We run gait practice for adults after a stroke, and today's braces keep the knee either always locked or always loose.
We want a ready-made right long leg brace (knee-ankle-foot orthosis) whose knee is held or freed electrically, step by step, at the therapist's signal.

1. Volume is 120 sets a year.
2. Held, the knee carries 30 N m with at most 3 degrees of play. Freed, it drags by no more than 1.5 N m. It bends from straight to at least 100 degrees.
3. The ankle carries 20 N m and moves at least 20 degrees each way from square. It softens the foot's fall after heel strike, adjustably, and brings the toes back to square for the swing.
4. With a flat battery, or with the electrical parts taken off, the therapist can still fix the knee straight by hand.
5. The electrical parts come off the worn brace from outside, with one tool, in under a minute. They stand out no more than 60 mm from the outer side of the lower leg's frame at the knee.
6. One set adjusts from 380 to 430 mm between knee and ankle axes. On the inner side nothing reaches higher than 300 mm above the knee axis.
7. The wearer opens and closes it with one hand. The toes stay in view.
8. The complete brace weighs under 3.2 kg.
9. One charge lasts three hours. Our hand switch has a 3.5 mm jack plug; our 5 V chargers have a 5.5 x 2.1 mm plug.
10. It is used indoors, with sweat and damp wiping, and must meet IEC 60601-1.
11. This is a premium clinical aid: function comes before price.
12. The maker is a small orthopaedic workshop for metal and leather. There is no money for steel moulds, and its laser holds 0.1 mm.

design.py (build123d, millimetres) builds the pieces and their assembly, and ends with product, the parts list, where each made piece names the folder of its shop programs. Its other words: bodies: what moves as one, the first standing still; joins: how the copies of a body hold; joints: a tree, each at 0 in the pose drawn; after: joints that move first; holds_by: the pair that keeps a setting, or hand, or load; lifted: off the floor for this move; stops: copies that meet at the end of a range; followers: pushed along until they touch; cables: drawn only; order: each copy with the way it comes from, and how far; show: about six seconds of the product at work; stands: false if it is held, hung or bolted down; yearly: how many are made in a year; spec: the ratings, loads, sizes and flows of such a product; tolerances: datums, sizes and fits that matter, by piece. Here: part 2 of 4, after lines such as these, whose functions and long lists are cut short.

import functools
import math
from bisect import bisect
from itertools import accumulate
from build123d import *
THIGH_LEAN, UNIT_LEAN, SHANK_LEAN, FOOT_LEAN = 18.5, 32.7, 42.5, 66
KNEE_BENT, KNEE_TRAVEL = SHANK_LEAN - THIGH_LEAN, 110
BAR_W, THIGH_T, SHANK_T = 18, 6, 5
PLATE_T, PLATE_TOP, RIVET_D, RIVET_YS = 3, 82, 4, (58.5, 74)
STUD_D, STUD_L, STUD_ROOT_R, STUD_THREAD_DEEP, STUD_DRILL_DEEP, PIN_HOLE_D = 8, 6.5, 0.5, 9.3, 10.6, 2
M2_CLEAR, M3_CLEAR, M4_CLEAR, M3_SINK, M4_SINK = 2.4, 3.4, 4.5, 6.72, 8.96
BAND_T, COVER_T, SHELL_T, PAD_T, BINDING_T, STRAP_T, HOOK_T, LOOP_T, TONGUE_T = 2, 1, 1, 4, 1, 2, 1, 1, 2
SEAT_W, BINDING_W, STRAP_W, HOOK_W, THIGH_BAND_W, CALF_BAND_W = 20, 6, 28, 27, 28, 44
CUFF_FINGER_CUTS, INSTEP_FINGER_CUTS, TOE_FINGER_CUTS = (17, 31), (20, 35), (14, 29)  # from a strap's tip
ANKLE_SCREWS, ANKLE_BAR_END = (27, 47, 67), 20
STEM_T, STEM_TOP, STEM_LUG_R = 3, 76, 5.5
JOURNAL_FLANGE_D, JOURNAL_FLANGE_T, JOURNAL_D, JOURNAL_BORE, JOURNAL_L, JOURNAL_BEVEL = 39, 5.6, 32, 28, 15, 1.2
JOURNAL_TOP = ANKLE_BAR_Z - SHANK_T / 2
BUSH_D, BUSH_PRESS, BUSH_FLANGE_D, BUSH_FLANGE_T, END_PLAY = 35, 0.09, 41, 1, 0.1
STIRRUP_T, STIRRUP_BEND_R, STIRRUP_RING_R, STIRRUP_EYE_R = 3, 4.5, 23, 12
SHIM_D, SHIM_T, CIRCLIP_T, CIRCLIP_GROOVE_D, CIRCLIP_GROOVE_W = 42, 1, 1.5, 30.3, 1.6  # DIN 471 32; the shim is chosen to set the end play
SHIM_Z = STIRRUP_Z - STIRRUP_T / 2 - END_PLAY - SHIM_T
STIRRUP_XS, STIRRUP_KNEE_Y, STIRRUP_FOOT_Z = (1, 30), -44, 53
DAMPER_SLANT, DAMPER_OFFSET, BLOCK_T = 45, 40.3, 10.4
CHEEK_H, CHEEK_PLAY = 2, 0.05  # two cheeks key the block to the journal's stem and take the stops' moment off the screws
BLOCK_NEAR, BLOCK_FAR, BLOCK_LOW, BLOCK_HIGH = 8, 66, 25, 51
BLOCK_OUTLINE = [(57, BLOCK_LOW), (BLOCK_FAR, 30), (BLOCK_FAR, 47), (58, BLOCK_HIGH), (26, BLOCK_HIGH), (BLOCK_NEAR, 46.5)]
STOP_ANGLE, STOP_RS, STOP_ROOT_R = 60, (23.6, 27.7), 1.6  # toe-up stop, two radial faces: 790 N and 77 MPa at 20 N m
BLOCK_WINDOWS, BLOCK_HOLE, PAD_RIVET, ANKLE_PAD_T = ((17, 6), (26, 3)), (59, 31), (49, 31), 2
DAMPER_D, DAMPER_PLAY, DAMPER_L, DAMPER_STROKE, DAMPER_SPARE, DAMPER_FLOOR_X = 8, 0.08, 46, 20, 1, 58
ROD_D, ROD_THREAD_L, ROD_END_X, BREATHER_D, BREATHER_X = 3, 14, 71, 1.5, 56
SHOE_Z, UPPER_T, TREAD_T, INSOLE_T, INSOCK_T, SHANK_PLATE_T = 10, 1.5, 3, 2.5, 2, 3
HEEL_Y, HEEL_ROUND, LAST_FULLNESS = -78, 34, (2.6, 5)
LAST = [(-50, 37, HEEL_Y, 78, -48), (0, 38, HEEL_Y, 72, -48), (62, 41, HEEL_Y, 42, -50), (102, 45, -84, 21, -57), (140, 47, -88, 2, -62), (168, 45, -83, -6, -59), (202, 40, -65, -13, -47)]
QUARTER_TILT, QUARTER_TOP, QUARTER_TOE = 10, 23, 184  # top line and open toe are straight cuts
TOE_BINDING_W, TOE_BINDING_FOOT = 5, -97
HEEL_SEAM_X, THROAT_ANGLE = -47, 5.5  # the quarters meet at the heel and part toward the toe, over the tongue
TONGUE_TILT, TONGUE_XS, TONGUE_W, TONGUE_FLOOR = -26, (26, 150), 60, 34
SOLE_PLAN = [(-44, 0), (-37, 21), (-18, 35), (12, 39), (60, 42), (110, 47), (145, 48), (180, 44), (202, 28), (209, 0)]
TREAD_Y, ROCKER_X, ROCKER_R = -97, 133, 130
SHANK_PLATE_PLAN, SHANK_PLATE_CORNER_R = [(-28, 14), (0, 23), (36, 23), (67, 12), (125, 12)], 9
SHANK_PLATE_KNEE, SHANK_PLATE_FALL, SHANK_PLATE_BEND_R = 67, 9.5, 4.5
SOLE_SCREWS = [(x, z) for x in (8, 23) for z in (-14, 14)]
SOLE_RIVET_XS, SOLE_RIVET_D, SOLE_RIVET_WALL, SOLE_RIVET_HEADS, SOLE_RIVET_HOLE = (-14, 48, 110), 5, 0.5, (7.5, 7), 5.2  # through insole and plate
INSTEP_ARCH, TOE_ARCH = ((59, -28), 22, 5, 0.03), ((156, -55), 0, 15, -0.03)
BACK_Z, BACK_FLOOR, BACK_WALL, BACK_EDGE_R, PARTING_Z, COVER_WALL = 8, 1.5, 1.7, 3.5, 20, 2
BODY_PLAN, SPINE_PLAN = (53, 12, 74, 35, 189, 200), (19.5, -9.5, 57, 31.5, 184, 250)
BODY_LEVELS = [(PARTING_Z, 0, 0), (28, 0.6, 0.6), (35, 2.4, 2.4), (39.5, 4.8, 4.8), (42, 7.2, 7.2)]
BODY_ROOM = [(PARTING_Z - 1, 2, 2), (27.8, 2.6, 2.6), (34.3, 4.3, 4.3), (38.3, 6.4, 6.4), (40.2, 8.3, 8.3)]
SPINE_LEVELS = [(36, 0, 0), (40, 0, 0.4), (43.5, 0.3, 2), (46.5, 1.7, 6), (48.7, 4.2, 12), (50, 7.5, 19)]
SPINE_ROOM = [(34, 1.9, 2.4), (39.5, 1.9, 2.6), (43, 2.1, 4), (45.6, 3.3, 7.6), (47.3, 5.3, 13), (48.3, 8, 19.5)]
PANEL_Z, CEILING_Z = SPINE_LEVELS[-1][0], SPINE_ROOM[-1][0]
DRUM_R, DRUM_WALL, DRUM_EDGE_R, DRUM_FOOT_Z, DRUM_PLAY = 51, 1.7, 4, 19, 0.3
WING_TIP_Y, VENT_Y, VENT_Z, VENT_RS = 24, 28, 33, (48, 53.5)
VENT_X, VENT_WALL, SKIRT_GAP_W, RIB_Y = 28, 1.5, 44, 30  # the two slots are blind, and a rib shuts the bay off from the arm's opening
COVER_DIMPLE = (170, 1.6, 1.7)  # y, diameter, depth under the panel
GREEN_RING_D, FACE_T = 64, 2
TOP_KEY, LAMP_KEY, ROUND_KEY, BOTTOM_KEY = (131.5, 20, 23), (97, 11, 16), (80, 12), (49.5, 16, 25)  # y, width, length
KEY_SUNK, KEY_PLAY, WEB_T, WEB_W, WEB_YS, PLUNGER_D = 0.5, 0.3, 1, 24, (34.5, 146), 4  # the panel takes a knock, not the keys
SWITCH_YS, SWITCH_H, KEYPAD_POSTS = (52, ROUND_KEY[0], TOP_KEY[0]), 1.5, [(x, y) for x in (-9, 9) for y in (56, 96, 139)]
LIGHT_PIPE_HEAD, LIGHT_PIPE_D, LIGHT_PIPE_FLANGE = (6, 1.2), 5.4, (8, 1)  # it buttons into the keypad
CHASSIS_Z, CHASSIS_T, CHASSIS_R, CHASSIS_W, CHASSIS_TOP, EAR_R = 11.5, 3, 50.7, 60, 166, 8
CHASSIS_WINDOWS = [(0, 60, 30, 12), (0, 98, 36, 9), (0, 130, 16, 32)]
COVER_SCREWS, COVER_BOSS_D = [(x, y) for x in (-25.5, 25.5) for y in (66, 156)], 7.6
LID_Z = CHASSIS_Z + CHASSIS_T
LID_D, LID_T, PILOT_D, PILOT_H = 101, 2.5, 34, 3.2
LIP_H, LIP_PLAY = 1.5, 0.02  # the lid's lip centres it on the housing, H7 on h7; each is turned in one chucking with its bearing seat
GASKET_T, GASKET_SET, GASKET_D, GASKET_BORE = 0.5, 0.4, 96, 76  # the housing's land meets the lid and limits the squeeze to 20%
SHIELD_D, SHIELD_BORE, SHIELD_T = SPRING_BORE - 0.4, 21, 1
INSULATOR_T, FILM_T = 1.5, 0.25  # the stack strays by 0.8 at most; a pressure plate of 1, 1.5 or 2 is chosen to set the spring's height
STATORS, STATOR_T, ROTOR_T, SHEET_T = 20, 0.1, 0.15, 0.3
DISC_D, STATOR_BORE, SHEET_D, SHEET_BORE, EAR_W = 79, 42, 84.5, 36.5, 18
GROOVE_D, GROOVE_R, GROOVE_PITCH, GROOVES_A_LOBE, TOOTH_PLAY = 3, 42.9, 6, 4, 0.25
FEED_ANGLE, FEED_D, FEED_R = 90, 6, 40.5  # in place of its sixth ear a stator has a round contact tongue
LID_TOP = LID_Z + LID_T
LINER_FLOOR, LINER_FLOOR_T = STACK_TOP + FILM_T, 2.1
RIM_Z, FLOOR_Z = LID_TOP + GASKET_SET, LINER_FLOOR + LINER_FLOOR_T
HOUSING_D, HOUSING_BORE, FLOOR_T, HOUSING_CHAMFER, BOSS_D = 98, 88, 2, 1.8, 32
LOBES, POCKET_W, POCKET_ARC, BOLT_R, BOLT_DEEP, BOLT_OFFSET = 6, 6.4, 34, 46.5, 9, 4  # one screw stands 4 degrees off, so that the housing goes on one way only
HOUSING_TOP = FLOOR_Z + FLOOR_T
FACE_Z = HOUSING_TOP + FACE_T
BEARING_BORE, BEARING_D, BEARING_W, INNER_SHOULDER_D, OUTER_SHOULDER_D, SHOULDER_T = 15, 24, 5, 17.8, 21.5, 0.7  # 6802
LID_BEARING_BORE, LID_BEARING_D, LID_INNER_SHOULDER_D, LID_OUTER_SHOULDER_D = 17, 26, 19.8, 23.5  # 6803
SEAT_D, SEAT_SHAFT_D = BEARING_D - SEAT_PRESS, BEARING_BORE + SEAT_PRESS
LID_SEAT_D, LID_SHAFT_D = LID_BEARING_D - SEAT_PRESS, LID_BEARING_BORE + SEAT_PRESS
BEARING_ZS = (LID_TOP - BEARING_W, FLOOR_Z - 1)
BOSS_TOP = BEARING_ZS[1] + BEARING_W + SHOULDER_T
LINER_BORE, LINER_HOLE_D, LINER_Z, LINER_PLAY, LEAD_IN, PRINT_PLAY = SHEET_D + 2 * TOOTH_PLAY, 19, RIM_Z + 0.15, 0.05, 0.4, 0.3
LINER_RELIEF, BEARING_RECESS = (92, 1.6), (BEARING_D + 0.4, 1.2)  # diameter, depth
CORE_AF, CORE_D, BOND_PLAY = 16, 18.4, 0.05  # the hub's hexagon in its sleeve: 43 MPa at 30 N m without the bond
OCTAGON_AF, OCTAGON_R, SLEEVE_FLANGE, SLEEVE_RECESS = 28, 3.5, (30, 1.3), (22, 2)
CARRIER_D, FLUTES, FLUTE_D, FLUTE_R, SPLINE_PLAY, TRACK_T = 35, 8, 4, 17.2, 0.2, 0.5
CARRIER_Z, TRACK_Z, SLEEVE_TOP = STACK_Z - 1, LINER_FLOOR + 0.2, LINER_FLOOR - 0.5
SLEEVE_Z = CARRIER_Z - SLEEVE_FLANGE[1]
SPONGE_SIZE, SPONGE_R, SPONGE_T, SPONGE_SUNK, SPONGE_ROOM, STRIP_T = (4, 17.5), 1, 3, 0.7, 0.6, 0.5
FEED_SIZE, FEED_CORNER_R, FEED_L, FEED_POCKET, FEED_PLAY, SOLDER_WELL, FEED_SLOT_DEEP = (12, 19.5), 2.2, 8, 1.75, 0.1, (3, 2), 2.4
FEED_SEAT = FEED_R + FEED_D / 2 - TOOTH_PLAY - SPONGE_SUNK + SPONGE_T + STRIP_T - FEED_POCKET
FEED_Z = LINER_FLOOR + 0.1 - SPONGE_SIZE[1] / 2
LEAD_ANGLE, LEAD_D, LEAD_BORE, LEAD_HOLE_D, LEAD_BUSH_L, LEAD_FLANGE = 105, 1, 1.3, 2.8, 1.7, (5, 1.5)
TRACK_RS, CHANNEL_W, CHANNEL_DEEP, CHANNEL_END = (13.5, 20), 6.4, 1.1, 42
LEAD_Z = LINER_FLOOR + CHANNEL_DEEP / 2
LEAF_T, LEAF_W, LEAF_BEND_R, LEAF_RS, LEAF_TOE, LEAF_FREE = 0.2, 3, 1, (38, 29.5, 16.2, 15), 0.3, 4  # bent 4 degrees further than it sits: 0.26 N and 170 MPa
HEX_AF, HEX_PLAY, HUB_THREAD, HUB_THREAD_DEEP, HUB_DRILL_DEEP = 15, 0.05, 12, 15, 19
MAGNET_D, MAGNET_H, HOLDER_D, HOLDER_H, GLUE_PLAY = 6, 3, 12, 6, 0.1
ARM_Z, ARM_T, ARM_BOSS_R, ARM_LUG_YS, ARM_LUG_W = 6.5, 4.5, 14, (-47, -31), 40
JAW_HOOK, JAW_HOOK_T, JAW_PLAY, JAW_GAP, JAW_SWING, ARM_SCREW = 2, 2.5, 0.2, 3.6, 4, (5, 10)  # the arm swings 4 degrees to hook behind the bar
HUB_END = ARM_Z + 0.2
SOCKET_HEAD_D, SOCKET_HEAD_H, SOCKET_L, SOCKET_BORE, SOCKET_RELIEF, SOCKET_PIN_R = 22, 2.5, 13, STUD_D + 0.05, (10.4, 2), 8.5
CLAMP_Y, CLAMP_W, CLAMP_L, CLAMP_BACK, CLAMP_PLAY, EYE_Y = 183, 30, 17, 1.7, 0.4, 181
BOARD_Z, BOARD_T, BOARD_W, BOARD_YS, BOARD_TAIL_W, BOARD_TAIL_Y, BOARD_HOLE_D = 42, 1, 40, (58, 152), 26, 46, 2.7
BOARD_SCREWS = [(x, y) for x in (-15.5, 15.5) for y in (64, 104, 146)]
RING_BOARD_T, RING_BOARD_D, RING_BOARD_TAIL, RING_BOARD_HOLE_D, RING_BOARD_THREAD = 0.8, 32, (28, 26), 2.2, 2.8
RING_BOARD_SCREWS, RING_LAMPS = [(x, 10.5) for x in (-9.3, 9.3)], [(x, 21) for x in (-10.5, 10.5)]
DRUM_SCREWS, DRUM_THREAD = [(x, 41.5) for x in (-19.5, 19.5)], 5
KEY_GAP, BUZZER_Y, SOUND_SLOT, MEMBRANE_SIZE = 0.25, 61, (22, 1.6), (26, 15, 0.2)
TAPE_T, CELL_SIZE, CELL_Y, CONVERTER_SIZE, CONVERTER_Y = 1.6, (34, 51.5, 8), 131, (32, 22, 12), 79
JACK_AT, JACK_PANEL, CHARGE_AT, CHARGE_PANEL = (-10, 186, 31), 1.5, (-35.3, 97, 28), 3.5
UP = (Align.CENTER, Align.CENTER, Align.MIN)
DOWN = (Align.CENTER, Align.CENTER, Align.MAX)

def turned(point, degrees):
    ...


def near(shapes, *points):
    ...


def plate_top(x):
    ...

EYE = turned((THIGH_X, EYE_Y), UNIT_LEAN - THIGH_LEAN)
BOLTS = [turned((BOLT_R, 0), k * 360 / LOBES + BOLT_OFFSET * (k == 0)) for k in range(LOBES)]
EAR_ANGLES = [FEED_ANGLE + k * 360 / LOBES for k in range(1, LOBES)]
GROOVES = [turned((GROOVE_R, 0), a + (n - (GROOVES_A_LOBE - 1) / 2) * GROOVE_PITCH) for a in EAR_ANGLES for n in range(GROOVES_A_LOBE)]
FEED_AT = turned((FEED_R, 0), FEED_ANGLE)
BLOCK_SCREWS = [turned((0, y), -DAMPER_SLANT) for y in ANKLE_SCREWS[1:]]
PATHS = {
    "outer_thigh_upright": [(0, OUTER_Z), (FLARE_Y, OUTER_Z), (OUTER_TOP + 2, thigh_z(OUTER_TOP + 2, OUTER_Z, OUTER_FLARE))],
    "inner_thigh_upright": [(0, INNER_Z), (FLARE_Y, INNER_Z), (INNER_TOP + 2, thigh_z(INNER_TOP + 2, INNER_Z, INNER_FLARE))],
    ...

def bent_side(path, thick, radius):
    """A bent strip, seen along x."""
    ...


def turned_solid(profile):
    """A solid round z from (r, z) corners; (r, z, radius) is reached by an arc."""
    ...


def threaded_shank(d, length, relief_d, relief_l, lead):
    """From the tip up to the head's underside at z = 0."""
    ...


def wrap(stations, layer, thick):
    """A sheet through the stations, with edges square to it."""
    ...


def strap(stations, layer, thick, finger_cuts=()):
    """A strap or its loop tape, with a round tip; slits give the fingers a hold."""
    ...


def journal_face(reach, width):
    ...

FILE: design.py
def make_ankle_journal():
    """The outer face lies on z = 0."""
    groove = SHIM_Z - JOURNAL_TOP
    with BuildPart() as journal:
        Cylinder(JOURNAL_D / 2 - 0.02, JOURNAL_L, align=DOWN)
        chamfer(journal.edges().group_by(Axis.Z)[0], 0.4)
        with BuildSketch(Plane.XY.offset(groove)):
            Circle(JOURNAL_D)
            Circle(CIRCLIP_GROOVE_D / 2, mode=Mode.SUBTRACT)
        extrude(amount=-CIRCLIP_GROOVE_W, mode=Mode.SUBTRACT)
        extrude(journal_face(STEM_TOP, BAR_W), amount=-STEM_T)
        extrude(journal_face(ANKLE_SCREWS[0] + STEM_LUG_R, 2 * STEM_LUG_R), amount=-JOURNAL_FLANGE_T)
        CounterSinkHole(JOURNAL_BORE / 2, JOURNAL_BORE / 2 + JOURNAL_BEVEL, counter_sink_angle=90)
        with Locations((0, ANKLE_SCREWS[0])):
            Hole(2)  # M4
        with Locations(*[(0, y) for y in ANKLE_SCREWS[1:]]):
            Hole(M4_CLEAR / 2)
    return journal.part


BUSH_PROFILE = [(JOURNAL_D / 2 + 0.08, -STIRRUP_T), (BUSH_D / 2 - 0.3, -STIRRUP_T), ((BUSH_D + BUSH_PRESS) / 2, 0.3 - STIRRUP_T), ((BUSH_D + BUSH_PRESS) / 2, 0), (BUSH_FLANGE_D / 2, 0), (BUSH_FLANGE_D / 2, BUSH_FLANGE_T), (JOURNAL_D / 2 + 0.08, BUSH_FLANGE_T)]


def make_ankle_bush():
    return turned_solid(BUSH_PROFILE)


def block_face():
    heel = [turned((r, 0), STOP_ANGLE) for r in (STOP_RS[0], BLOCK_LOW / math.sin(math.radians(STOP_ANGLE)))]
    corner = (BLOCK_NEAR, math.sqrt(STOP_RS[0] ** 2 - BLOCK_NEAR**2))
    with BuildSketch() as face:
        Polygon(corner, *heel, *BLOCK_OUTLINE, align=None)
        fillet(near(face.vertices(), *BLOCK_OUTLINE[:-1]), 3)
        fillet(near(face.vertices(), heel[1]), STOP_ROOT_R)
    return face.sketch


def channel_face():
    with BuildSketch(Plane.XY.offset(BLOCK_T / 2)) as face:
        RectangleRounded(BAR_W + CHEEK_PLAY, STEM_TOP + 16, 6, rotation=-DAMPER_SLANT, align=(Align.CENTER, Align.MIN))
    return face.sketch


def make_damper_block():
    with BuildPart() as block:
        extrude(block_face(), amount=-BLOCK_T / 2)
        extrude(block_face(), amount=BLOCK_T / 2 + CHEEK_H)
        extrude(channel_face(), amount=CHEEK_H, mode=Mode.SUBTRACT)
        with Locations(Location((DAMPER_FLOOR_X, DAMPER_OFFSET, 0), (0, 90, 0))):
            Cylinder((DAMPER_D + DAMPER_PLAY) / 2, BLOCK_FAR, align=DOWN, mode=Mode.SUBTRACT)
            Cylinder(ROD_D / 2, BLOCK_FAR, align=UP, mode=Mode.SUBTRACT)  # M3
        with Locations(Location((BREATHER_X, DAMPER_OFFSET, 0), (-90, 0, 0))):
            Cylinder(BREATHER_D / 2, BLOCK_HIGH, align=UP, mode=Mode.SUBTRACT)  # vents the room behind the cylinder
        for x, d in BLOCK_WINDOWS:
            with Locations((x, DAMPER_OFFSET)):
                Cylinder(d / 2, BLOCK_T, align=UP, mode=Mode.SUBTRACT)
        with Locations(*BLOCK_SCREWS):
            Hole(2)  # M4
        with Locations(BLOCK_HOLE, PAD_RIVET):
            Hole(RIVET_D / 2 + 0.05)
    return block.part


def make_ankle_pad():
    with BuildPart() as pad:
        with BuildSketch() as face:
            with Locations((BLOCK_FAR + 4, BLOCK_LOW - 1)):
                RectangleRounded(40, BLOCK_HIGH - BLOCK_LOW, 6, align=(Align.MAX, Align.MIN))
            with Locations(PAD_RIVET):
                Circle(RIVET_D / 2 + 0.05, mode=Mode.SUBTRACT)
        extrude(amount=-ANKLE_PAD_T)
    return pad.part


# ======== Shoe


def section(x, y0, y1, z0, z1, n, mid):
    """The outline across X at x, widest at height mid; n says how full it is above and below."""
    y, half, edges = (y0 + y1) / 2, (y1 - y0) / 2, []
    for high, power in zip((z1 - mid, z0 - mid), n):
        turns = [k * math.pi / 400 for k in range(401)]
        rise = [abs(math.sin(t)) ** (2 / power) if 0 < k < 400 else 0 for k, t in enumerate(turns)]
        fine = [Vector(x, y + half * math.copysign(abs(math.cos(t)) ** (2 / power), math.cos(t)), mid + high * r) for t, r in zip(turns, rise)]
        run = [0, *accumulate((b - a).length for a, b in zip(fine, fine[1:]))]
        spots = [(bisect(run, s := run[-1] * k / 12) - 1, s) for k in range(1, 12)]
        points = [fine[0], *(fine[i] + (fine[i + 1] - fine[i]) * ((s - run[i]) / (run[i + 1] - run[i])) for i, s in spots), fine[-1]]
        ways = [Vector(0, 0, way * high).normalized() * (run[-1] / 12) for way in (1, -1)]
        edges.append(Edge.make_spline(points, ways, parameters=list(range(13)), scale=False))
    return Wire(edges)


def even(rows, count=36):
    """Rows at even steps, on curves that pass through the given ones and never overshoot them."""
    steps = [math.hypot(b[0] - a[0], max(abs(v - u) for u, v in zip(a[1:4], b[1:4]))) for a, b in zip(rows, rows[1:])]
    rates = [[(v - u) / h for u, v in zip(a, b)] for a, b, h in zip(rows, rows[1:], steps)]
    slopes = [rates[0], *([2 * p * q / (p + q) if p * q > 0 else 0 for p, q in zip(a, b)] for a, b in zip(rates, rates[1:])), rates[-1]]
    out = []
    for i in range(count):
        s, k = i * sum(steps) / (count - 1), 0
        while k < len(steps) - 1 and s > steps[k]:
            s, k = s - steps[k], k + 1
        t, h = s / steps[k], steps[k]
        out.append([(1 + 2 * t) * (1 - t) ** 2 * a + t * (1 - t) ** 2 * h * p + t * t * (3 - 2 * t) * b + t * t * (t - 1) * h * q for a, b, p, q in zip(rows[k], rows[k + 1], slopes[k], slopes[k + 1])])
    return out


def last_rows(wall):
    """The last, so far inside the upper's outer face, with its heel rounded."""
    x, half, low, high, mid = LAST[0]
    heel = [(x + HEEL_ROUND * (0.7 + 0.3 * f - 0.7 * math.sqrt(1 - f * f)), half * f, mid + (low - mid) * (1 - (1 - f) ** 3 * 0.6), high, mid) for f in (0.18, 0.3, 0.45, 0.6, 0.75, 0.87, 0.95, 1)]
    rows, out = even(heel + LAST[1:]), []
    for k, (x, half, low, high, mid) in enumerate(rows):
        a, b = rows[max(k - 1, 0)], rows[min(k + 1, len(rows) - 1)]
        lean = math.atan2(b[1] - a[1], b[0] - a[0])
        thin = [math.hypot(1, (b[i] - a[i]) / (b[0] - a[0])) if x > 0 else math.cos(lean) for i in (2, 3)]
        out.append((x + wall * math.sin(lean), half - wall * math.cos(lean), low + wall * thin[0], high - wall * thin[1], mid))
    return out


def on_last(tilt, toe=0):
    """The place of a piece that is tilted on the shoe, and turned outward about the heel's seam."""
    return Pos(HEEL_SEAM_X, 0, 0) * Rot(0, -toe, 0) * Pos(-HEEL_SEAM_X, 0, 0) * Rot(0, 0, tilt)


@functools.cache
def last(wall, tilt=0, toe=0):
    """The last, seen from such a piece."""
    place = on_last(tilt, toe).inverse() * Rot(-90, 0, 0)
    return Solid.make_loft([place * section(x, -half, half, low, high, LAST_FULLNESS, mid) for x, half, low, high, mid in last_rows(wall)])


def quarter(hand):
    with BuildPart() as piece:
        with Locations((QUARTER_TOE, QUARTER_TOP, 0)):
            Box(300, 200, 60, align=(Align.MAX, Align.MAX, Align.MIN if hand > 0 else Align.MAX))
        add(last(0, QUARTER_TILT, hand * THROAT_ANGLE), mode=Mode.INTERSECT)
        add(last(UPPER_T, QUARTER_TILT, hand * THROAT_ANGLE), mode=Mode.SUBTRACT)
    return piece.part


def make_outer_quarter():
    return quarter(1)


def make_inner_quarter():
    return quarter(-1)


def toe_binding(hand):
    with BuildPart() as piece:
        with Locations((QUARTER_TOE, TOE_BINDING_FOOT, 0)):
            Box(TOE_BINDING_W, 100, 60, align=(Align.MAX, Align.MIN, Align.MIN if hand > 0 else Align.MAX))
        add(last(-BINDING_T, QUARTER_TILT, hand * THROAT_ANGLE), mode=Mode.INTERSECT)
        add(last(0, QUARTER_TILT, hand * THROAT_ANGLE), mode=Mode.SUBTRACT)
    return piece.part


def make_outer_toe_binding():
    return toe_binding(1)


def make_inner_toe_binding():
    return toe_binding(-1)


def make_tongue():
    with BuildPart() as piece:
        with Locations((TONGUE_XS[0], TONGUE_FLOOR, 0)):
            Box(TONGUE_XS[1] - TONGUE_XS[0], 60, TONGUE_W, align=(Align.MIN, Align.MIN, Align.CENTER))
        add(last(UPPER_T, TONGUE_TILT), mode=Mode.INTERSECT)
        add(last(UPPER_T + TONGUE_T, TONGUE_TILT), mode=Mode.SUBTRACT)
    return piece.part


@functools.cache
def arch_curve(arch, lift):
    """The upper's outer face, from the inner side over the instep to the outer side, where it lies higher by lift."""
    foot, lean, *_ = arch
    up, points = turned((0, 1), -lean), []
    for angle in range(-90, 91, 15):
        a = math.radians(angle)
        ray = Axis((*foot, 0), (up[0] * math.cos(a), up[1] * math.cos(a), math.sin(a)))
        point = next(p for p, _ in last(0).find_intersection_points(ray) if (p - ray.position).dot(ray.direction) > 0)
        points.append(point + ray.direction * lift * min(max(1 + angle / 60, 0), 1))
    return Edge.make_spline(points)


def arch_lay(arch, start, end, width, lift, layer, thick):
    """A cone that lies on the upper along an arch."""
    _, lean, fall, widening = arch
    curve = arch_curve(arch, lift)
    way = Vector(*turned((1, 0), -lean - fall)) / math.cos(math.radians(fall))
    stations = []
    for k in range(49):
        t = start + (end - start) * k / 48
        middle = curve @ t
        across = way + (middle - curve @ 0.5) * (widening / STRAP_W)
        stations.append((middle - across * width / 2, middle + across * width / 2, (curve % t).cross(across).normalized()))
    return stations, layer, thick


INSTEP_RUN, TOE_RUN = (INSTEP_ARCH, 0.05, 1, STRAP_W, HOOK_T), (TOE_ARCH, 0.05, 0.99, STRAP_W, HOOK_T)
ARCH_LAYS = {
    "instep_strap": (*INSTEP_RUN, LOOP_T, STRAP_T),
    "toe_strap": (*TOE_RUN, LOOP_T, STRAP_T),
    "instep_loop_tape": (*INSTEP_RUN, 0, LOOP_T),
    "toe_loop_tape": (*TOE_RUN, 0, LOOP_T),
    "instep_hook_tape": (INSTEP_ARCH, 0.61, 0.94, HOOK_W - 2, 0, 0, HOOK_T),
    "toe_hook_tape": (TOE_ARCH, 0.66, 1, HOOK_W, 0, 0, HOOK_T),
}


def make_instep_strap():
    return strap(*arch_lay(*ARCH_LAYS["instep_strap"]), INSTEP_FINGER_CUTS)


def make_toe_strap():
    return strap(*arch_lay(*ARCH_LAYS["toe_strap"]), TOE_FINGER_CUTS)


def make_instep_loop_tape():
    return strap(*arch_lay(*ARCH_LAYS["instep_loop_tape"]))


def make_toe_loop_tape():
    return strap(*arch_lay(*ARCH_LAYS["toe_loop_tape"]))


def make_instep_hook_tape():
    with BuildPart() as tape:
        add(wrap(*arch_lay(*ARCH_LAYS["instep_hook_tape"])))
    return tape.part


def make_toe_hook_tape():
    with BuildPart() as tape:
        add(wrap(*arch_lay(*ARCH_LAYS["toe_hook_tape"])))
    return tape.part


@functools.cache
def sole_edge(hand=1):
    return Edge.make_spline([(x, 0, hand * z) for x, z in SOLE_PLAN], [(0, 0, hand), (0, 0, -hand)], scale=False)


@functools.cache
def footbed():
    """The line of the sole's top face."""
    rows = [(x, low) for x, _, low, _, _ in last_rows(0) if x > LAST[2][0] + 5]
    return Edge.make_spline([(LAST[2][0], HEEL_Y), *rows, (rows[-1][0] + 14, rows[-1][1] + 9)], [(1, 0), (0.84, 0.54)], scale=False)


def tread_lay():
    stations = []
    for k in range(1, 80):
        point = sole_edge() @ (k / 80)
        rock = math.asin(max(point.X - ROCKER_X, 0) / (ROCKER_R - TREAD_T))
        y = TREAD_Y + ROCKER_R - (ROCKER_R - TREAD_T) * math.cos(rock)
        stations.append((Vector(point.X, y, -point.Z), Vector(point.X, y, point.Z), Vector(math.sin(rock), -math.cos(rock), 0)))
    return stations, 0, TREAD_T


def make_tread():
    with BuildPart() as tread:
        add(wrap(*tread_lay()))
    return tread.part


def on_footbed(plan):
    """Stations on the sole's top face, from (x, half width)."""
    line = [footbed() @ (k / 200) for k in range(201)]
    stations = []
    for x, half in plan:
        i = max(bisect([p.X for p in line], x), 1)
        way = (line[i] - line[i - 1]).normalized() if x > line[0].X else Vector(1, 0, 0)
        y = line[i - 1].Y + (x - line[i - 1].X) * way.Y / way.X
        stations.append((Vector(x, y, -half), Vector(x, y, half), Vector(-way.Y, way.X, 0)))
    return stations


def inner_sole(share):
    return on_footbed([(8 + 0.885 * p.X, share * p.Z) for p in (sole_edge() @ (k / 80) for k in range(2, 79))])


def insole_lay():
    return inner_sole(0.6), UPPER_T, INSOLE_T


def insock_lay():
    return inner_sole(0.72), UPPER_T + INSOLE_T, INSOCK_T


def filler_lay():
    return on_footbed([(x, (x - HEEL_SEAM_X) * math.tan(math.radians(THROAT_ANGLE)) - 0.5) for x in range(-9, QUARTER_TOE, 3)]), 0, UPPER_T


def on_plate(x):
    """A place on the shank plate's top face."""
    return Location((0, x, plate_top(x)), (-SHANK_PLATE_FALL * (x > SHANK_PLATE_KNEE), 0, 0))


PLATE_PLACE = Location(Plane((0, HEEL_Y, 0), x_dir=(0, 0, 1), z_dir=(0, 1, 0)))  # the shank plate has y toward the toe and z up
PLATE_RIVETS = [on_plate(x) for x in SOLE_RIVET_XS]
SOLE_RIVETS = [PLATE_PLACE * place for place in PLATE_RIVETS]


def punched(layout):
    with BuildPart() as piece:
        add(wrap(*layout))
        with Locations(*SOLE_RIVETS):
            Cylinder(SOLE_RIVET_HOLE / 2, 12, mode=Mode.SUBTRACT)
    return piece.part


def make_sole_filler():  # fills the room between the quarters, under the insole
    return punched(filler_lay())


def make_insole():  # of sole leather; the quarters are lasted onto it, and the shank plate is riveted to it
    return punched(insole_lay())


def make_insock():
    with BuildPart() as insock:
        add(wrap(*insock_lay()))
    return insock.part


def shank_plate_face(grow=0):
    with BuildSketch() as face:
        Polygon(*[(half, x) for x, half in SHANK_PLATE_PLAN], *[(-half, x) for x, half in SHANK_PLATE_PLAN[::-1]], align=None)
        fillet(face.vertices(), SHANK_PLATE_CORNER_R)
        if grow:
            offset(amount=grow)
    return face.sketch


def sole_plan():
    return Face(Wire([sole_edge(1), sole_edge(-1)]))


def sole_side():
    heel, toe = SOLE_PLAN[0][0] - 5, footbed() @ 1
    rise = math.sqrt((ROCKER_R - TREAD_T) ** 2 - (toe.X - ROCKER_X) ** 2)
    with BuildSketch() as side:
        with BuildLine():
            add(footbed())
            Polyline(footbed() @ 0, (heel, HEEL_Y), (heel, TREAD_Y + TREAD_T), (ROCKER_X, TREAD_Y + TREAD_T))
            rocker = RadiusArc((ROCKER_X, TREAD_Y + TREAD_T), (toe.X, TREAD_Y + ROCKER_R - rise), TREAD_T - ROCKER_R)
            Line(rocker @ 1, toe)
        make_face()
    return side.sketch


def sole_recesses():
    underside = [(y, z - SHANK_PLATE_T / 2) for y, z in PATHS["shank_plate"]]
    with BuildPart() as bed:
        with BuildSketch(Plane.YZ):
            Polygon(*underside, (underside[-1][0], 1), (underside[0][0], 1), align=None)
        extrude(amount=55, both=True)
        extrude(shank_plate_face(0.3), amount=20, both=True, mode=Mode.INTERSECT)
        with Locations(*[place.position for place in PLATE_RIVETS]):
            Cone(SOLE_RIVET_HEADS[1] / 2 + 1, SOLE_RIVET_HEADS[1] / 2 + 2, SHANK_PLATE_T + 1.5, align=DOWN)
    with BuildPart() as recesses:
        add(PLATE_PLACE * bed.part)
        with BuildSketch():
            with Locations((sum(STIRRUP_XS) / 2, HEEL_Y - (SHANK_PLATE_T + STIRRUP_T) / 2)):
                Trapezoid(STIRRUP_XS[1] - STIRRUP_XS[0] + 1.6, SHANK_PLATE_T + STIRRUP_T, 85, rotation=180)
        extrude(amount=55, both=True)
    return recesses.part


def make_midsole():
    with BuildPart() as sole:
        extrude(sole_side(), amount=60, both=True)
        extrude(sole_plan(), amount=120, dir=(0, -1, 0), mode=Mode.INTERSECT)
        add(sole_recesses(), mode=Mode.SUBTRACT)
    return sole.part


def make_shank_plate():  # leads the stirrup's moment to the heel and the ball of the foot
    tip, half = SHANK_PLATE_PLAN[-1]
    with BuildPart() as plate:
        extrude(bent_side(PATHS["shank_plate"], SHANK_PLATE_T, SHANK_PLATE_BEND_R), amount=55, both=True)
        extrude(shank_plate_face(), amount=20, both=True, mode=Mode.INTERSECT)
        with BuildSketch(Plane(on_plate(tip - 1))):
            Rectangle(4 * half, 2 * SHANK_PLATE_CORNER_R)
            RectangleRounded(2 * half, 40, SHANK_PLATE_CORNER_R, align=(Align.CENTER, Align.MAX), mode=Mode.SUBTRACT)
        extrude(amount=2 * SHANK_PLATE_T, both=True, mode=Mode.SUBTRACT)
        with Locations(*[(z, x) for x, z in SOLE_SCREWS]):
            CounterSinkHole(M3_CLEAR / 2, M3_SINK / 2, counter_sink_angle=90)
        with Locations(*PLATE_RIVETS):
            Hole(SOLE_RIVET_HOLE / 2)
    return plate.part


# ======== Knee unit: covers


def plan(shape, z=0, inset=0, top_inset=None):
    """An outline that is round about the knee and runs up the thigh."""
    radius, lean, waist, half, top, blend = shape
    touch = turned((radius - inset, 0), lean)
    top -= inset if top_inset is None else top_inset
    right = [touch, (touch[0] - (waist - touch[1]) * math.tan(math.radians(lean)), waist), (half - inset, top - 5)]
    left = [(-x, y) for x, y in right]
    with BuildSketch(Plane.XY.offset(z)) as outline:
        with BuildLine():
            ThreePointArc(left[0], (0, inset - radius), right[0])
            Polyline(*right, (0, top), *left[::-1])
        make_face()
        fillet(near(outline.vertices(), right[1], left[1]), blend)
        fillet(near(outline.vertices(), (0, top)), 70)
        fillet(near(outline.vertices(), right[2], left[2]), 12 - inset / 2)
    return outline.sketch


def lofted(shape, levels):
    return Solid.make_loft([plan(shape, *level).face().outer_wire() for level in levels])


def key_faces(z, grow=0):
    with BuildSketch(Plane.XY.offset(z)) as keys:
        y, wide, long = BOTTOM_KEY
        with Locations((0, y)):
            Trapezoid(wide + 2 * grow, long + 2 * grow, 86, rotation=180)
        fillet(keys.vertices().group_by(Axis.Y)[0], 5.5 + grow)
        fillet(keys.vertices().group_by(Axis.Y)[-1], 2 + grow)
        with Locations((0, ROUND_KEY[0])):
            Circle(ROUND_KEY[1] / 2 + grow)
        for y, wide, long in (LAMP_KEY, TOP_KEY):
            with Locations((0, y)):
                RectangleRounded(wide + 2 * grow, long + 2 * grow, 5 + grow)
    return keys.sketch


JACK_PLACE = Location(JACK_AT, (-90, 0, 0))
CHARGE_PLACE = Location(CHARGE_AT, (0, -90, 0))


def vent_faces(z, grow=0):
    """The two slots between the drum and the wings, or the walls behind them."""
    with BuildSketch(Plane.XY.offset(z)) as vents:
        Circle(VENT_RS[1] + grow)
        Rectangle(2 * (VENT_X - grow), 3 * VENT_RS[1], mode=Mode.SUBTRACT)
    return vents.sketch


def make_long_cover():
    with BuildPart() as room:
        add(lofted(BODY_PLAN, BODY_ROOM))
        add(lofted(SPINE_PLAN, SPINE_ROOM))
        with Locations(*COVER_SCREWS):
            Cylinder(COVER_BOSS_D / 2, PANEL_Z, align=UP, mode=Mode.SUBTRACT)
        extrude(vent_faces(0, VENT_WALL), amount=FACE_Z + VENT_WALL, mode=Mode.SUBTRACT)
    with BuildPart() as drum:
        Cylinder(DRUM_R + DRUM_PLAY, FACE_Z + 0.1, align=UP)
        fillet(drum.edges().group_by(Axis.Z)[-1], DRUM_EDGE_R)
    with BuildPart() as cover:
        add(lofted(BODY_PLAN, BODY_LEVELS))
        add(lofted(SPINE_PLAN, SPINE_LEVELS))
        add(room.part, mode=Mode.SUBTRACT)
        # The spine's tongue reaches over the drum; the wings end beside it, at two slots
        add(drum.part, mode=Mode.SUBTRACT)
        extrude(vent_faces(VENT_Z), amount=FACE_Z - VENT_Z, mode=Mode.SUBTRACT)
        with Locations((0, WING_TIP_Y, FACE_Z + 0.1)):
            Box(120, 100, FACE_Z, align=(Align.CENTER, Align.MAX, Align.MAX), mode=Mode.SUBTRACT)
        with BuildSketch(Plane.XY.offset(PARTING_Z)):  # a tab shuts the back cover's notch over the chassis' ear
            add(plan(BODY_PLAN))
            add(plan(BODY_PLAN, 0, BACK_WALL), mode=Mode.SUBTRACT)
            add(ear_face(0.2), mode=Mode.INTERSECT)
        extrude(amount=LID_Z + PRINT_PLAY - PARTING_Z)
        with Locations(*[(x, y, LID_Z) for x, y in COVER_SCREWS]):
            Cylinder(COVER_BOSS_D / 2, PARTING_Z - LID_Z, align=UP)
            Cylinder(2, 4, align=UP, mode=Mode.SUBTRACT)  # heat-set insert M3
            Cylinder(1.7, 8, align=UP, mode=Mode.SUBTRACT)
        with Locations(*[(x, y, BOARD_Z + BOARD_T) for x, y in BOARD_SCREWS]):
            Cylinder(2.7, CEILING_Z + 0.5 - BOARD_Z - BOARD_T, align=UP)
            Cylinder(0.85, 6.1, align=UP, mode=Mode.SUBTRACT)
        extrude(key_faces(CEILING_Z - 1, KEY_PLAY), amount=5, mode=Mode.SUBTRACT)
        with Locations((0, COVER_DIMPLE[0], PANEL_Z)):
            Cylinder(COVER_DIMPLE[1] / 2, COVER_DIMPLE[2], align=DOWN, mode=Mode.SUBTRACT)
        with Locations(JACK_PLACE):  # hand switch
            with Locations((0, 0, -1.5)):
                Cylinder(7.5, JACK_PANEL + 1.5, align=UP)
            Box(9.6, 12.6, 5, align=DOWN, mode=Mode.SUBTRACT)
            Cylinder(3.15, 10, mode=Mode.SUBTRACT)
            with Locations((0, 0, JACK_PANEL)):
                Cylinder(5.5, 5, align=UP, mode=Mode.SUBTRACT)
        with Locations(CHARGE_PLACE):  # charging socket
            with Locations((0, 0, 1.2)):
                Cylinder(7.7, CHARGE_PANEL + 1.2, align=DOWN)  # the nut's seat stands clear of the wall, for a spanner
            Cylinder(4.15, 10, mode=Mode.SUBTRACT)
            Cylinder(5.4, 5, align=UP, mode=Mode.SUBTRACT)
    return cover.part


def clamp_room_face(grow=0):
    with BuildSketch() as face:
        with Locations(Location(EYE, UNIT_LEAN - THIGH_LEAN) * Location((0, CLAMP_Y - EYE_Y))):
            RectangleRounded(CLAMP_W + 2 + 2 * grow, CLAMP_L + 3 + 2 * grow, 4 + grow)
    return face.sketch


def make_back_cover():
    sweep = [UNIT_LEAN - THIGH_LEAN - KNEE_TRAVEL * k / 3 for k in range(4)]
    with BuildPart() as rib:
        with Locations((0, RIB_Y, 0)):
            Box(120, VENT_WALL, PARTING_Z - PRINT_PLAY, align=UP)
        with Locations((0, 0, CHASSIS_Z - PRINT_PLAY)):
            Cylinder(DRUM_R + DRUM_PLAY, PARTING_Z, align=UP, mode=Mode.SUBTRACT)
    with BuildPart() as room:
        extrude(plan(BODY_PLAN, BACK_Z + BACK_FLOOR, BACK_WALL), amount=PARTING_Z)
        fillet(room.edges().group_by(Axis.Z)[0], BACK_EDGE_R - BACK_WALL)
        add(rib.part, mode=Mode.SUBTRACT)
        extrude(clamp_room_face(VENT_WALL), amount=CHASSIS_Z + 0.2 + VENT_WALL, mode=Mode.SUBTRACT)
    with BuildPart() as cover:
        extrude(plan(BODY_PLAN, BACK_Z), amount=PARTING_Z - BACK_Z)
        fillet(cover.edges().group_by(Axis.Z)[0], BACK_EDGE_R)
        add(room.part, mode=Mode.SUBTRACT)
        for z, rise, inset in ((PARTING_Z - 3, 3, 1), (PARTING_Z, 2, COVER_WALL + 0.35)):  # lips that set the long cover
            with BuildSketch(Plane.XY.offset(z)):
                add(plan(BODY_PLAN, 0, inset))
                add(plan(BODY_PLAN, 0, COVER_WALL + 1.5), mode=Mode.SUBTRACT)
                with Locations((0, CELL_Y)):
                    Rectangle(100, 36, mode=Mode.INTERSECT)
            extrude(amount=rise)
        with Locations(*[(x, y, BACK_Z) for x, y in COVER_SCREWS]):
            with Locations((0, 0, 0.5)):
                Cylinder(4.6, CHASSIS_Z - BACK_Z - 0.5, align=UP)
            Cylinder(3.1, 1.8, align=UP, mode=Mode.SUBTRACT)
            Cylinder(M3_CLEAR / 2, 10, mode=Mode.SUBTRACT)
        with BuildSketch():  # the output arm swings here; the thigh clamp stands in a walled pocket in the corner
            Circle(ARM_LUG_W / 2 + 2.5)
            for angle in sweep:
                Rectangle(ARM_LUG_W + 4, 80, rotation=angle, align=(Align.CENTER, Align.MAX))
            add(clamp_room_face())
            with Locations((0, BUZZER_Y)):
                with GridLocations(1, 2 * SOUND_SLOT[1], 1, 4):
                    SlotOverall(*SOUND_SLOT)  # the alarm sounds here
        extrude(amount=CHASSIS_Z + 0.2, mode=Mode.SUBTRACT)
        with BuildSketch(Plane.XY.offset(CHASSIS_Z - 0.2)):
            add(ear_face(0.5))
        extrude(amount=PARTING_Z, mode=Mode.SUBTRACT)
    return cover.part

def make_round_cover():
    with BuildPart() as room:
        with Locations((0, 0, HOUSING_TOP)):
            Cylinder(DRUM_R - DRUM_WALL, HOUSING_TOP, align=DOWN)
        fillet(room.edges().group_by(Axis.Z)[-1], DRUM_EDGE_R - DRUM_WALL)
    with BuildPart() as cover:
        with Locations((0, 0, FACE_Z)):
            Cylinder(DRUM_R, FACE_Z - DRUM_FOOT_Z, align=DOWN)
        fillet(cover.edges().group_by(Axis.Z)[-1], DRUM_EDGE_R)
        add(room.part, mode=Mode.SUBTRACT)
        with BuildSketch(Plane.XY.offset(VENT_Z)):  # the skirt is notched at the two slots
            with Locations((0, VENT_Y)):
                Rectangle(120, 40, align=(Align.CENTER, Align.MIN))
            Rectangle(2 * VENT_X, 3 * VENT_RS[1], mode=Mode.SUBTRACT)
            Circle(VENT_RS[0], mode=Mode.SUBTRACT)
        extrude(amount=PANEL_Z, mode=Mode.SUBTRACT)
        with BuildSketch():  # and left off where the brake's leads leave
            with Locations((0, VENT_Y)):
                Rectangle(SKIRT_GAP_W, 40, align=(Align.CENTER, Align.MIN))
            Circle(VENT_RS[0], mode=Mode.SUBTRACT)
            Circle(GREEN_RING_D / 2 + PRINT_PLAY)
            Rectangle(BOARD_TAIL_W + 2, 60, align=(Align.CENTER, Align.MIN))
            with Locations(*DRUM_SCREWS):
                Circle(M2_CLEAR / 2)
        extrude(amount=PANEL_Z, mode=Mode.SUBTRACT)
    return cover.part


def make_green_ring():
    with BuildPart() as ring:
        with BuildSketch():
            Circle(GREEN_RING_D / 2)
            Circle(BOSS_D / 2 + 0.2, mode=Mode.SUBTRACT)
            with Locations(*RING_LAMPS):
                Circle(2, mode=Mode.SUBTRACT)  # the lamps shine into the edge
        extrude(amount=FACE_T)
    return ring.part


def make_keypad():
    web = CEILING_Z - WEB_T
    with BuildPart() as pad:
        extrude(key_faces(CEILING_Z), amount=PANEL_Z - KEY_SUNK - CEILING_Z)
        fillet(pad.edges().group_by(Axis.Z)[-1], 0.6)
        with BuildSketch(Plane.XY.offset(web)):
            with Locations((0, sum(WEB_YS) / 2)):
                RectangleRounded(WEB_W, WEB_YS[1] - WEB_YS[0], 4)
        extrude(amount=WEB_T)
        with Locations(*[(0, y, web) for y in SWITCH_YS]):
            Cylinder(PLUNGER_D / 2, web - BOARD_Z - BOARD_T - SWITCH_H - KEY_GAP, align=DOWN)
        with Locations(*[(x, y, web) for x, y in KEYPAD_POSTS]):
            Cylinder(1.5, web - BOARD_Z - BOARD_T, align=DOWN)
        with Locations((0, LAMP_KEY[0], web)):
            Hole(LIGHT_PIPE_D / 2)
        with Locations((0, LAMP_KEY[0], web + LIGHT_PIPE_WAIST)):
            Cylinder(LIGHT_PIPE_HEAD[0] / 2, LIGHT_PIPE_L, align=UP, mode=Mode.SUBTRACT)
    return pad.part


LIGHT_PIPE_L = PANEL_Z - KEY_SUNK + 0.2 - CEILING_Z + WEB_T
LIGHT_PIPE_WAIST = LIGHT_PIPE_L - LIGHT_PIPE_HEAD[1]
LIGHT_PIPE_PROFILE = [(0, LIGHT_PIPE_L), (LIGHT_PIPE_HEAD[0] / 2 - 0.5, LIGHT_PIPE_L), (LIGHT_PIPE_HEAD[0] / 2, LIGHT_PIPE_L - 0.8), (LIGHT_PIPE_HEAD[0] / 2, LIGHT_PIPE_WAIST), (LIGHT_PIPE_D / 2, LIGHT_PIPE_WAIST), (LIGHT_PIPE_D / 2, 0),
                      (LIGHT_PIPE_FLANGE[0] / 2, 0), (LIGHT_PIPE_FLANGE[0] / 2, -LIGHT_PIPE_FLANGE[1]), (0, -LIGHT_PIPE_FLANGE[1])]


def make_light_pipe():
    return turned_solid(LIGHT_PIPE_PROFILE)


# ======== Knee unit: frame, brake and boards


def ear_face(grow=0):
    with BuildSketch() as ear:
        SlotCenterPoint((EYE[0] + 15, EYE[1] - 11), EYE, 2 * (EAR_R + grow))
    return ear.sketch


def make_chassis():
    with BuildPart() as plate:
        with BuildSketch() as face:
            Circle(CHASSIS_R)
            with Locations((0, CHASSIS_TOP / 2)):
                RectangleRounded(CHASSIS_W, CHASSIS_TOP, 6)
            fillet([v for v in face.vertices() if 30 < v.Y < CHASSIS_R], 12)
            add(ear_face())
            Circle(PILOT_D / 2 + 0.15, mode=Mode.SUBTRACT)
            for x, y, wide, long in CHASSIS_WINDOWS:
                with Locations((x, y)):
                    RectangleRounded(wide, long, 4, mode=Mode.SUBTRACT)
            with Locations(EYE):
                Circle(M4_CLEAR / 2, mode=Mode.SUBTRACT)
            with Locations(*COVER_SCREWS):
                Circle(M3_CLEAR / 2, mode=Mode.SUBTRACT)
        extrude(amount=CHASSIS_T)
        with Locations(*[Location((x, y, 0), (180, 0, 0)) for x, y in BOLTS]):
            CounterSinkHole(M3_CLEAR / 2, M3_SINK / 2, counter_sink_angle=90)
    return plate.part


LIP_R, LIP_TOP = (HOUSING_D + LIP_PLAY) / 2, LID_TOP + LIP_H
LID_BACK = [(LID_OUTER_SHOULDER_D / 2, LID_Z - PILOT_H), (PILOT_D / 2 - LEAD_IN, LID_Z - PILOT_H), (PILOT_D / 2, LID_Z - PILOT_H + LEAD_IN), (PILOT_D / 2, LID_Z), (LID_D / 2, LID_Z)]
LID_ROOM = [(LIP_R + 0.3, LIP_TOP), (LIP_R, LIP_TOP - 0.3), (LIP_R, LID_TOP), (LID_BEARING_D / 2 + 0.3, LID_TOP), (LID_SEAT_D / 2, LID_TOP - 0.3), (LID_SEAT_D / 2, BEARING_ZS[0]), (LID_OUTER_SHOULDER_D / 2, BEARING_ZS[0])]


def make_brake_lid():
    with BuildPart() as lid:
        add(turned_solid([*LID_BACK, (LID_D / 2, LIP_TOP), *LID_ROOM]))
        with Locations(*[(x, y, LID_Z) for x, y in BOLTS]):
            Hole(M3_CLEAR / 2)
    return lid.part


def make_lid_shield():  # insulates the lid from the rotor carrier, and centres the wave spring
    with BuildPart() as shield:
        Cylinder(SHIELD_D / 2, SHIELD_T, align=UP)
        Hole(SHIELD_BORE / 2)
    return shield.part


HOUSING_SPIGOT = [(HOUSING_D / 2 - 0.3, LID_TOP), (HOUSING_D / 2, LID_TOP + 0.3)]
HOUSING_BACK = [(OUTER_SHOULDER_D / 2, BOSS_TOP), (BOSS_D / 2 - 0.3, BOSS_TOP), (BOSS_D / 2, BOSS_TOP - 0.3), (BOSS_D / 2, HOUSING_TOP), (HOUSING_D / 2 - HOUSING_CHAMFER, HOUSING_TOP), (HOUSING_D / 2, HOUSING_TOP - HOUSING_CHAMFER)]
HOUSING_ROOM = [(GASKET_D / 2 + 0.1, LID_TOP), (GASKET_D / 2 + 0.1, RIM_Z), (HOUSING_BORE / 2, RIM_Z), (HOUSING_BORE / 2, FLOOR_Z), (BEARING_D / 2 + 0.3, FLOOR_Z), (SEAT_D / 2, FLOOR_Z + 0.3), (SEAT_D / 2, BOSS_TOP - SHOULDER_T), (OUTER_SHOULDER_D / 2, BOSS_TOP - SHOULDER_T)]


def lobed_face(play=0):
    """The housing's room: six pockets between the screw bosses key the liner."""
    with BuildSketch() as face:
        Circle(HOUSING_BORE / 2 - play)
        for k in range(LOBES):
            SlotArc(Edge.make_three_point_arc(*[turned((HOUSING_BORE / 2, 0), (k + 0.5) * 360 / LOBES + a * POCKET_ARC / 2) for a in (-1, 0, 1)]), POCKET_W - 2 * play)
        fillet([v for v in face.vertices() if abs(v.Y) > 1 and math.hypot(v.X, v.Y) < HOUSING_BORE / 2 + 0.1], POCKET_W / 2 + play)
    return face.sketch


LEAD_PLACE = Rot(0, 0, LEAD_ANGLE) * Location((HOUSING_D / 2, 0, LEAD_Z), (0, 90, 0))  # on the housing's outside, z outward
FEED_PLACE = Location((*turned((FEED_SEAT, 0), FEED_ANGLE), FEED_Z), (-90, 0, 0))  # on the contact block's seat in the liner, z outward


def feed_face(grow=0):
    with BuildSketch() as face:
        RectangleRounded(*(size + 2 * grow for size in FEED_SIZE), FEED_CORNER_R + grow)
    return face.sketch


def sponge_face(grow=0):
    with BuildSketch() as face:
        RectangleRounded(*(size + 2 * grow for size in SPONGE_SIZE), SPONGE_R + grow)
    return face.sketch


def make_brake_housing():
    with BuildPart() as housing:
        add(turned_solid(HOUSING_BACK + HOUSING_SPIGOT[::-1] + HOUSING_ROOM))
        extrude(lobed_face(), amount=FLOOR_Z, mode=Mode.SUBTRACT)
        with Locations(*[(x, y, RIM_Z) for x, y in BOLTS]):
            Cylinder(1.5, BOLT_DEEP, align=UP, mode=Mode.SUBTRACT)  # M3
            Cylinder(1.25, BOLT_DEEP + 2, align=UP, mode=Mode.SUBTRACT)
        extrude(FEED_PLACE * feed_face(FEED_PLAY), amount=FEED_L, mode=Mode.SUBTRACT)
        for screws, z, deep in ((RING_BOARD_SCREWS, BOSS_TOP, RING_BOARD_THREAD), (DRUM_SCREWS, HOUSING_TOP, DRUM_THREAD)):
            with Locations(*[(x, y, z) for x, y in screws]):
                Cylinder(1, deep, align=DOWN, mode=Mode.SUBTRACT)  # M2, blind, so that the room stays shut
                Cylinder(0.8, deep + 0.7, align=DOWN, mode=Mode.SUBTRACT)
        with Locations(LEAD_PLACE):
            Cylinder(LEAD_HOLE_D / 2, HOUSING_D - HOUSING_BORE, mode=Mode.SUBTRACT)
    return housing.part


LEAD_BUSH_PROFILE = [(LEAD_BORE / 2, -LEAD_BUSH_L), (LEAD_HOLE_D / 2 - 0.25, -LEAD_BUSH_L), (LEAD_HOLE_D / 2 - 0.03, 0.3 - LEAD_BUSH_L), (LEAD_HOLE_D / 2 - 0.03, 0),
                     (LEAD_FLANGE[0] / 2, 0), (LEAD_FLANGE[0] / 2, LEAD_FLANGE[1]), (LEAD_BORE / 2, LEAD_FLANGE[1])]


def make_lead_bush():  # the return lead passes the housing in its insulation, and is sealed in with silicone
    return turned_solid(LEAD_BUSH_PROFILE)


def track_face():
    """The recess over the carrier's end, and the channel in which the return contact lies."""
    with BuildSketch(Plane.XY.offset(LINER_FLOOR)) as face:
        Circle(TRACK_RS[1])
        with Locations(turned((CHANNEL_END / 2, 0), LEAD_ANGLE)):
            SlotOverall(CHANNEL_END, CHANNEL_W, rotation=LEAD_ANGLE)
        Circle(TRACK_RS[0], mode=Mode.SUBTRACT)
    return face.sketch


def make_liner():
    """An insulating cup, bonded into the housing; its grooves take the stators' teeth and tongues."""
    with BuildPart() as liner:
        with BuildSketch(Plane.XY.offset(LINER_Z)):
            add(lobed_face(LINER_PLAY))
            Circle(LINER_HOLE_D / 2, mode=Mode.SUBTRACT)
        extrude(amount=FLOOR_Z - LINER_Z)
        with BuildSketch(Plane.XY.offset(LINER_Z)):  # the step lengthens the way from the teeth to the housing
            Circle(HOUSING_D / 2)
            Circle(LINER_RELIEF[0] / 2, mode=Mode.SUBTRACT)
        extrude(amount=LINER_RELIEF[1], mode=Mode.SUBTRACT)
        add(turned_solid([(0, LINER_Z), (LINER_BORE / 2 + LEAD_IN, LINER_Z), (LINER_BORE / 2, LINER_Z + LEAD_IN), (LINER_BORE / 2, LINER_FLOOR), (0, LINER_FLOOR)]), mode=Mode.SUBTRACT)
        for points, d in ((GROOVES, GROOVE_D), ([FEED_AT], FEED_D)):
            with Locations(*[Location((x, y, LINER_Z), (180, 0, 0)) for x, y in points]):
                CounterSinkHole(d / 2, d / 2 + LEAD_IN, LINER_FLOOR - LINER_Z, 60)
        extrude(track_face(), amount=CHANNEL_DEEP, mode=Mode.SUBTRACT)
        with Locations((0, 0, FLOOR_Z)):
            Cylinder(BEARING_RECESS[0] / 2, BEARING_RECESS[1], align=DOWN, mode=Mode.SUBTRACT)
        extrude(FEED_PLACE * feed_face(FEED_PLAY), amount=FEED_L, mode=Mode.SUBTRACT)
        extrude(FEED_PLACE * sponge_face(SPONGE_ROOM), amount=-FEED_SLOT_DEEP, mode=Mode.SUBTRACT)
        with Locations(LEAD_PLACE):
            Cylinder(LEAD_BORE / 2, HOUSING_D / 2 - CHANNEL_END + 0.5, align=DOWN, mode=Mode.SUBTRACT)
    return liner.part


def make_liner_film():  # parts the return contact from the top stator
    with BuildPart() as film:
        Cylinder(SHEET_D / 2, FILM_T, align=UP)
        Hole(SHEET_BORE / 2)
    return film.part


def make_stator_disc():
    with BuildPart() as disc:
        with BuildSketch():
            Circle(DISC_D / 2)
            for angle in EAR_ANGLES:
                Rectangle(SHEET_D, EAR_W, rotation=angle, align=(Align.MIN, Align.CENTER))
            Circle(SHEET_D / 2, mode=Mode.INTERSECT)
            with Locations(*GROOVES):
                Circle(GROOVE_D / 2 - TOOTH_PLAY)
            with Locations(FEED_AT):
                Circle(FEED_D / 2 - TOOTH_PLAY)
            Circle(STATOR_BORE / 2, mode=Mode.SUBTRACT)
        extrude(amount=STATOR_T)
    return disc.part


def make_pressure_plate():
    with BuildPart() as plate:
        Cylinder(SHEET_D / 2, INSULATOR_T, align=UP)
        Hole(SHEET_BORE / 2)
    return plate.part


def make_rotor_disc():
    with BuildPart() as disc:
        with BuildSketch():
            Circle(DISC_D / 2)
            Circle(CARRIER_D / 2 + SPLINE_PLAY, mode=Mode.SUBTRACT)
            with PolarLocations(FLUTE_R, FLUTES):
                Circle(FLUTE_D / 2 - SPLINE_PLAY)
        extrude(amount=ROTOR_T)
    return disc.part


def make_lid_gasket():  # it reaches in under the stators' teeth, and insulates the lid there
    with BuildPart() as gasket:
        with BuildSketch():
            Circle(GASKET_D / 2)
            Circle(GASKET_BORE / 2, mode=Mode.SUBTRACT)
            for x, y in BOLTS:
                with Locations(Location((x, y), math.degrees(math.atan2(y, x))) * Location((3, 0))):
                    SlotCenterToCenter(6, M3_CLEAR, mode=Mode.SUBTRACT)
        extrude(amount=GASKET_T)
    return gasket.part


def make_contact_block():
    """Goes in from the side once the stack is shut, and presses its sponge on all tongues at once. It is cemented in, and the live lead is potted in it."""
    with BuildPart() as block:
        extrude(feed_face(), amount=FEED_L)
        extrude(sponge_face(BOND_PLAY), amount=FEED_POCKET, mode=Mode.SUBTRACT)
        Cylinder(SOLDER_WELL[0] / 2, FEED_POCKET + SOLDER_WELL[1], align=UP, mode=Mode.SUBTRACT)
        Hole(LEAD_BORE / 2)
    return block.part


def make_live_terminal():  # a strip behind the whole length of the sponge; the live lead is soldered to its back
    with BuildPart() as strip:
        extrude(sponge_face(-0.1), amount=STRIP_T)
    return strip.part


def make_return_contact():  # a leaf that rubs on the rotor carrier's end; the return lead is soldered to its foot
    with BuildPart() as leaf:
        extrude(bent_side(PATHS["return_contact"], LEAF_T, LEAF_BEND_R), amount=LEAF_W / 2, both=True)
    return leaf.part


HUB_TOP = BEARING_ZS[1] + BEARING_W
HUB_BACK = [(LID_BEARING_BORE / 2 - 0.3, HUB_END), (LID_SHAFT_D / 2, HUB_END + 0.3), (LID_SHAFT_D / 2, LID_TOP), (LID_INNER_SHOULDER_D / 2, LID_TOP)]
HUB_FRONT = [(BEARING_BORE / 2 - 0.3, HUB_TOP), (SEAT_SHAFT_D / 2, HUB_TOP - 0.3), (SEAT_SHAFT_D / 2, BEARING_ZS[1] - 0.2), (INNER_SHOULDER_D / 2, BEARING_ZS[1] - 0.2), (INNER_SHOULDER_D / 2, SLEEVE_TOP),
             (CORE_D / 2, SLEEVE_TOP - 0.5), (CORE_D / 2, SLEEVE_Z), (LID_INNER_SHOULDER_D / 2, SLEEVE_Z)]
HEX_TOP = BEARING_ZS[0] + 0.2


def make_brake_hub():
    drill = HUB_THREAD / 2 - 0.5
    inside = [(HOLDER_D / 2, HUB_TOP), (HOLDER_D / 2, HUB_TOP - HOLDER_H), (0, HUB_TOP - HOLDER_H), (0, HUB_END + HUB_DRILL_DEEP + drill * math.tan(math.radians(20))),
              (drill, HUB_END + HUB_DRILL_DEEP), (drill, HUB_END + HUB_THREAD_DEEP), (HUB_THREAD / 2, HUB_END + HUB_THREAD_DEEP), (HUB_THREAD / 2, HUB_END)]  # M12 x 1
    with BuildPart() as hub:
        add(turned_solid(HUB_BACK + HUB_FRONT[::-1] + inside))
        for across, low, high in ((HEX_AF - HEX_PLAY, HUB_END, HEX_TOP), (CORE_AF, SLEEVE_Z, HUB_TOP)):  # for the arm and for the sleeve
            with BuildSketch(Plane.XY.offset(low)):
                Circle(across)
                RegularPolygon(across / 2, 6, major_radius=False, mode=Mode.SUBTRACT)
            extrude(amount=high - low, mode=Mode.SUBTRACT)
    return hub.part


def octagon_face(grow=0):
    with BuildSketch(Plane.XY.offset(CARRIER_Z)) as face:
        RegularPolygon(OCTAGON_AF / 2 + grow, FLUTES, major_radius=False, rotation=180 / FLUTES)
        fillet(face.vertices(), OCTAGON_R + grow)
    return face.sketch


def make_hub_sleeve():  # passes the torque from carrier to hub by its flats, and no current
    with BuildPart() as sleeve:
        extrude(octagon_face(), amount=SLEEVE_TOP - CARRIER_Z)
        with BuildSketch(Plane.XY.offset(SLEEVE_Z)):
            Circle(SLEEVE_FLANGE[0] / 2)
        extrude(amount=SLEEVE_FLANGE[1])
        with BuildSketch():
            RegularPolygon(CORE_AF / 2 + BOND_PLAY, 6, major_radius=False)
        extrude(amount=HUB_TOP, mode=Mode.SUBTRACT)
        with Locations((0, 0, SLEEVE_TOP)):
            Cylinder(SLEEVE_RECESS[0] / 2, SLEEVE_RECESS[1], align=DOWN, mode=Mode.SUBTRACT)
    return sleeve.part


def make_rotor_carrier():  # the flutes stop short of its end, which is the return contact's track
    with BuildPart() as carrier:
        with Locations((0, 0, CARRIER_Z)):
            Cylinder(CARRIER_D / 2, TRACK_Z - CARRIER_Z, align=UP)
        chamfer(carrier.edges().group_by(Axis.Z)[0], LEAD_IN)
        with PolarLocations(FLUTE_R, FLUTES):
            Cylinder(FLUTE_D / 2, TRACK_Z - TRACK_T, align=UP, mode=Mode.SUBTRACT)
        extrude(octagon_face(BOND_PLAY), amount=HUB_TOP, mode=Mode.SUBTRACT)
    return carrier.part


HOLDER_PROFILE = [(0, 0), ((HOLDER_D - GLUE_PLAY) / 2, 0), ((HOLDER_D - GLUE_PLAY) / 2, HOLDER_H), ((MAGNET_D + GLUE_PLAY) / 2, HOLDER_H), ((MAGNET_D + GLUE_PLAY) / 2, HOLDER_H - MAGNET_H), (0, HOLDER_H - MAGNET_H)]


def make_magnet_holder():  # keeps the steel hub from shorting the magnet's field
    return turned_solid(HOLDER_PROFILE)


SOCKET_SHANK = threaded_shank(HUB_THREAD, SOCKET_L, *SOCKET_RELIEF, 0.7)


def make_socket_screw():
    """Clamps arm and bearing on the hub; its bore takes the ball stud."""
    with BuildPart() as screw:
        add(turned_solid([(SOCKET_BORE / 2, -SOCKET_L), *SOCKET_SHANK, (SOCKET_HEAD_D / 2, 0), (SOCKET_HEAD_D / 2, SOCKET_HEAD_H), (SOCKET_BORE / 2 + 0.6, SOCKET_HEAD_H), (SOCKET_BORE / 2, SOCKET_HEAD_H - 0.6)]))
        with PolarLocations(SOCKET_PIN_R, 2):
            Hole(PIN_HOLE_D / 2)
    return screw.part


LUG_Y, JAW_DEEP = sum(ARM_LUG_YS) / 2, SHANK_T + JAW_PLAY + JAW_HOOK_T
ARM_SCREW_PLACE = Location((BAR_W / 2, LUG_Y, -SHANK_T / 2), (0, 90, 0))


def arm_lug_face():
    with BuildSketch() as lug:
        with Locations((0, LUG_Y)):
            RectangleRounded(ARM_LUG_W, ARM_LUG_YS[1] - ARM_LUG_YS[0], 3)
    return lug.sketch
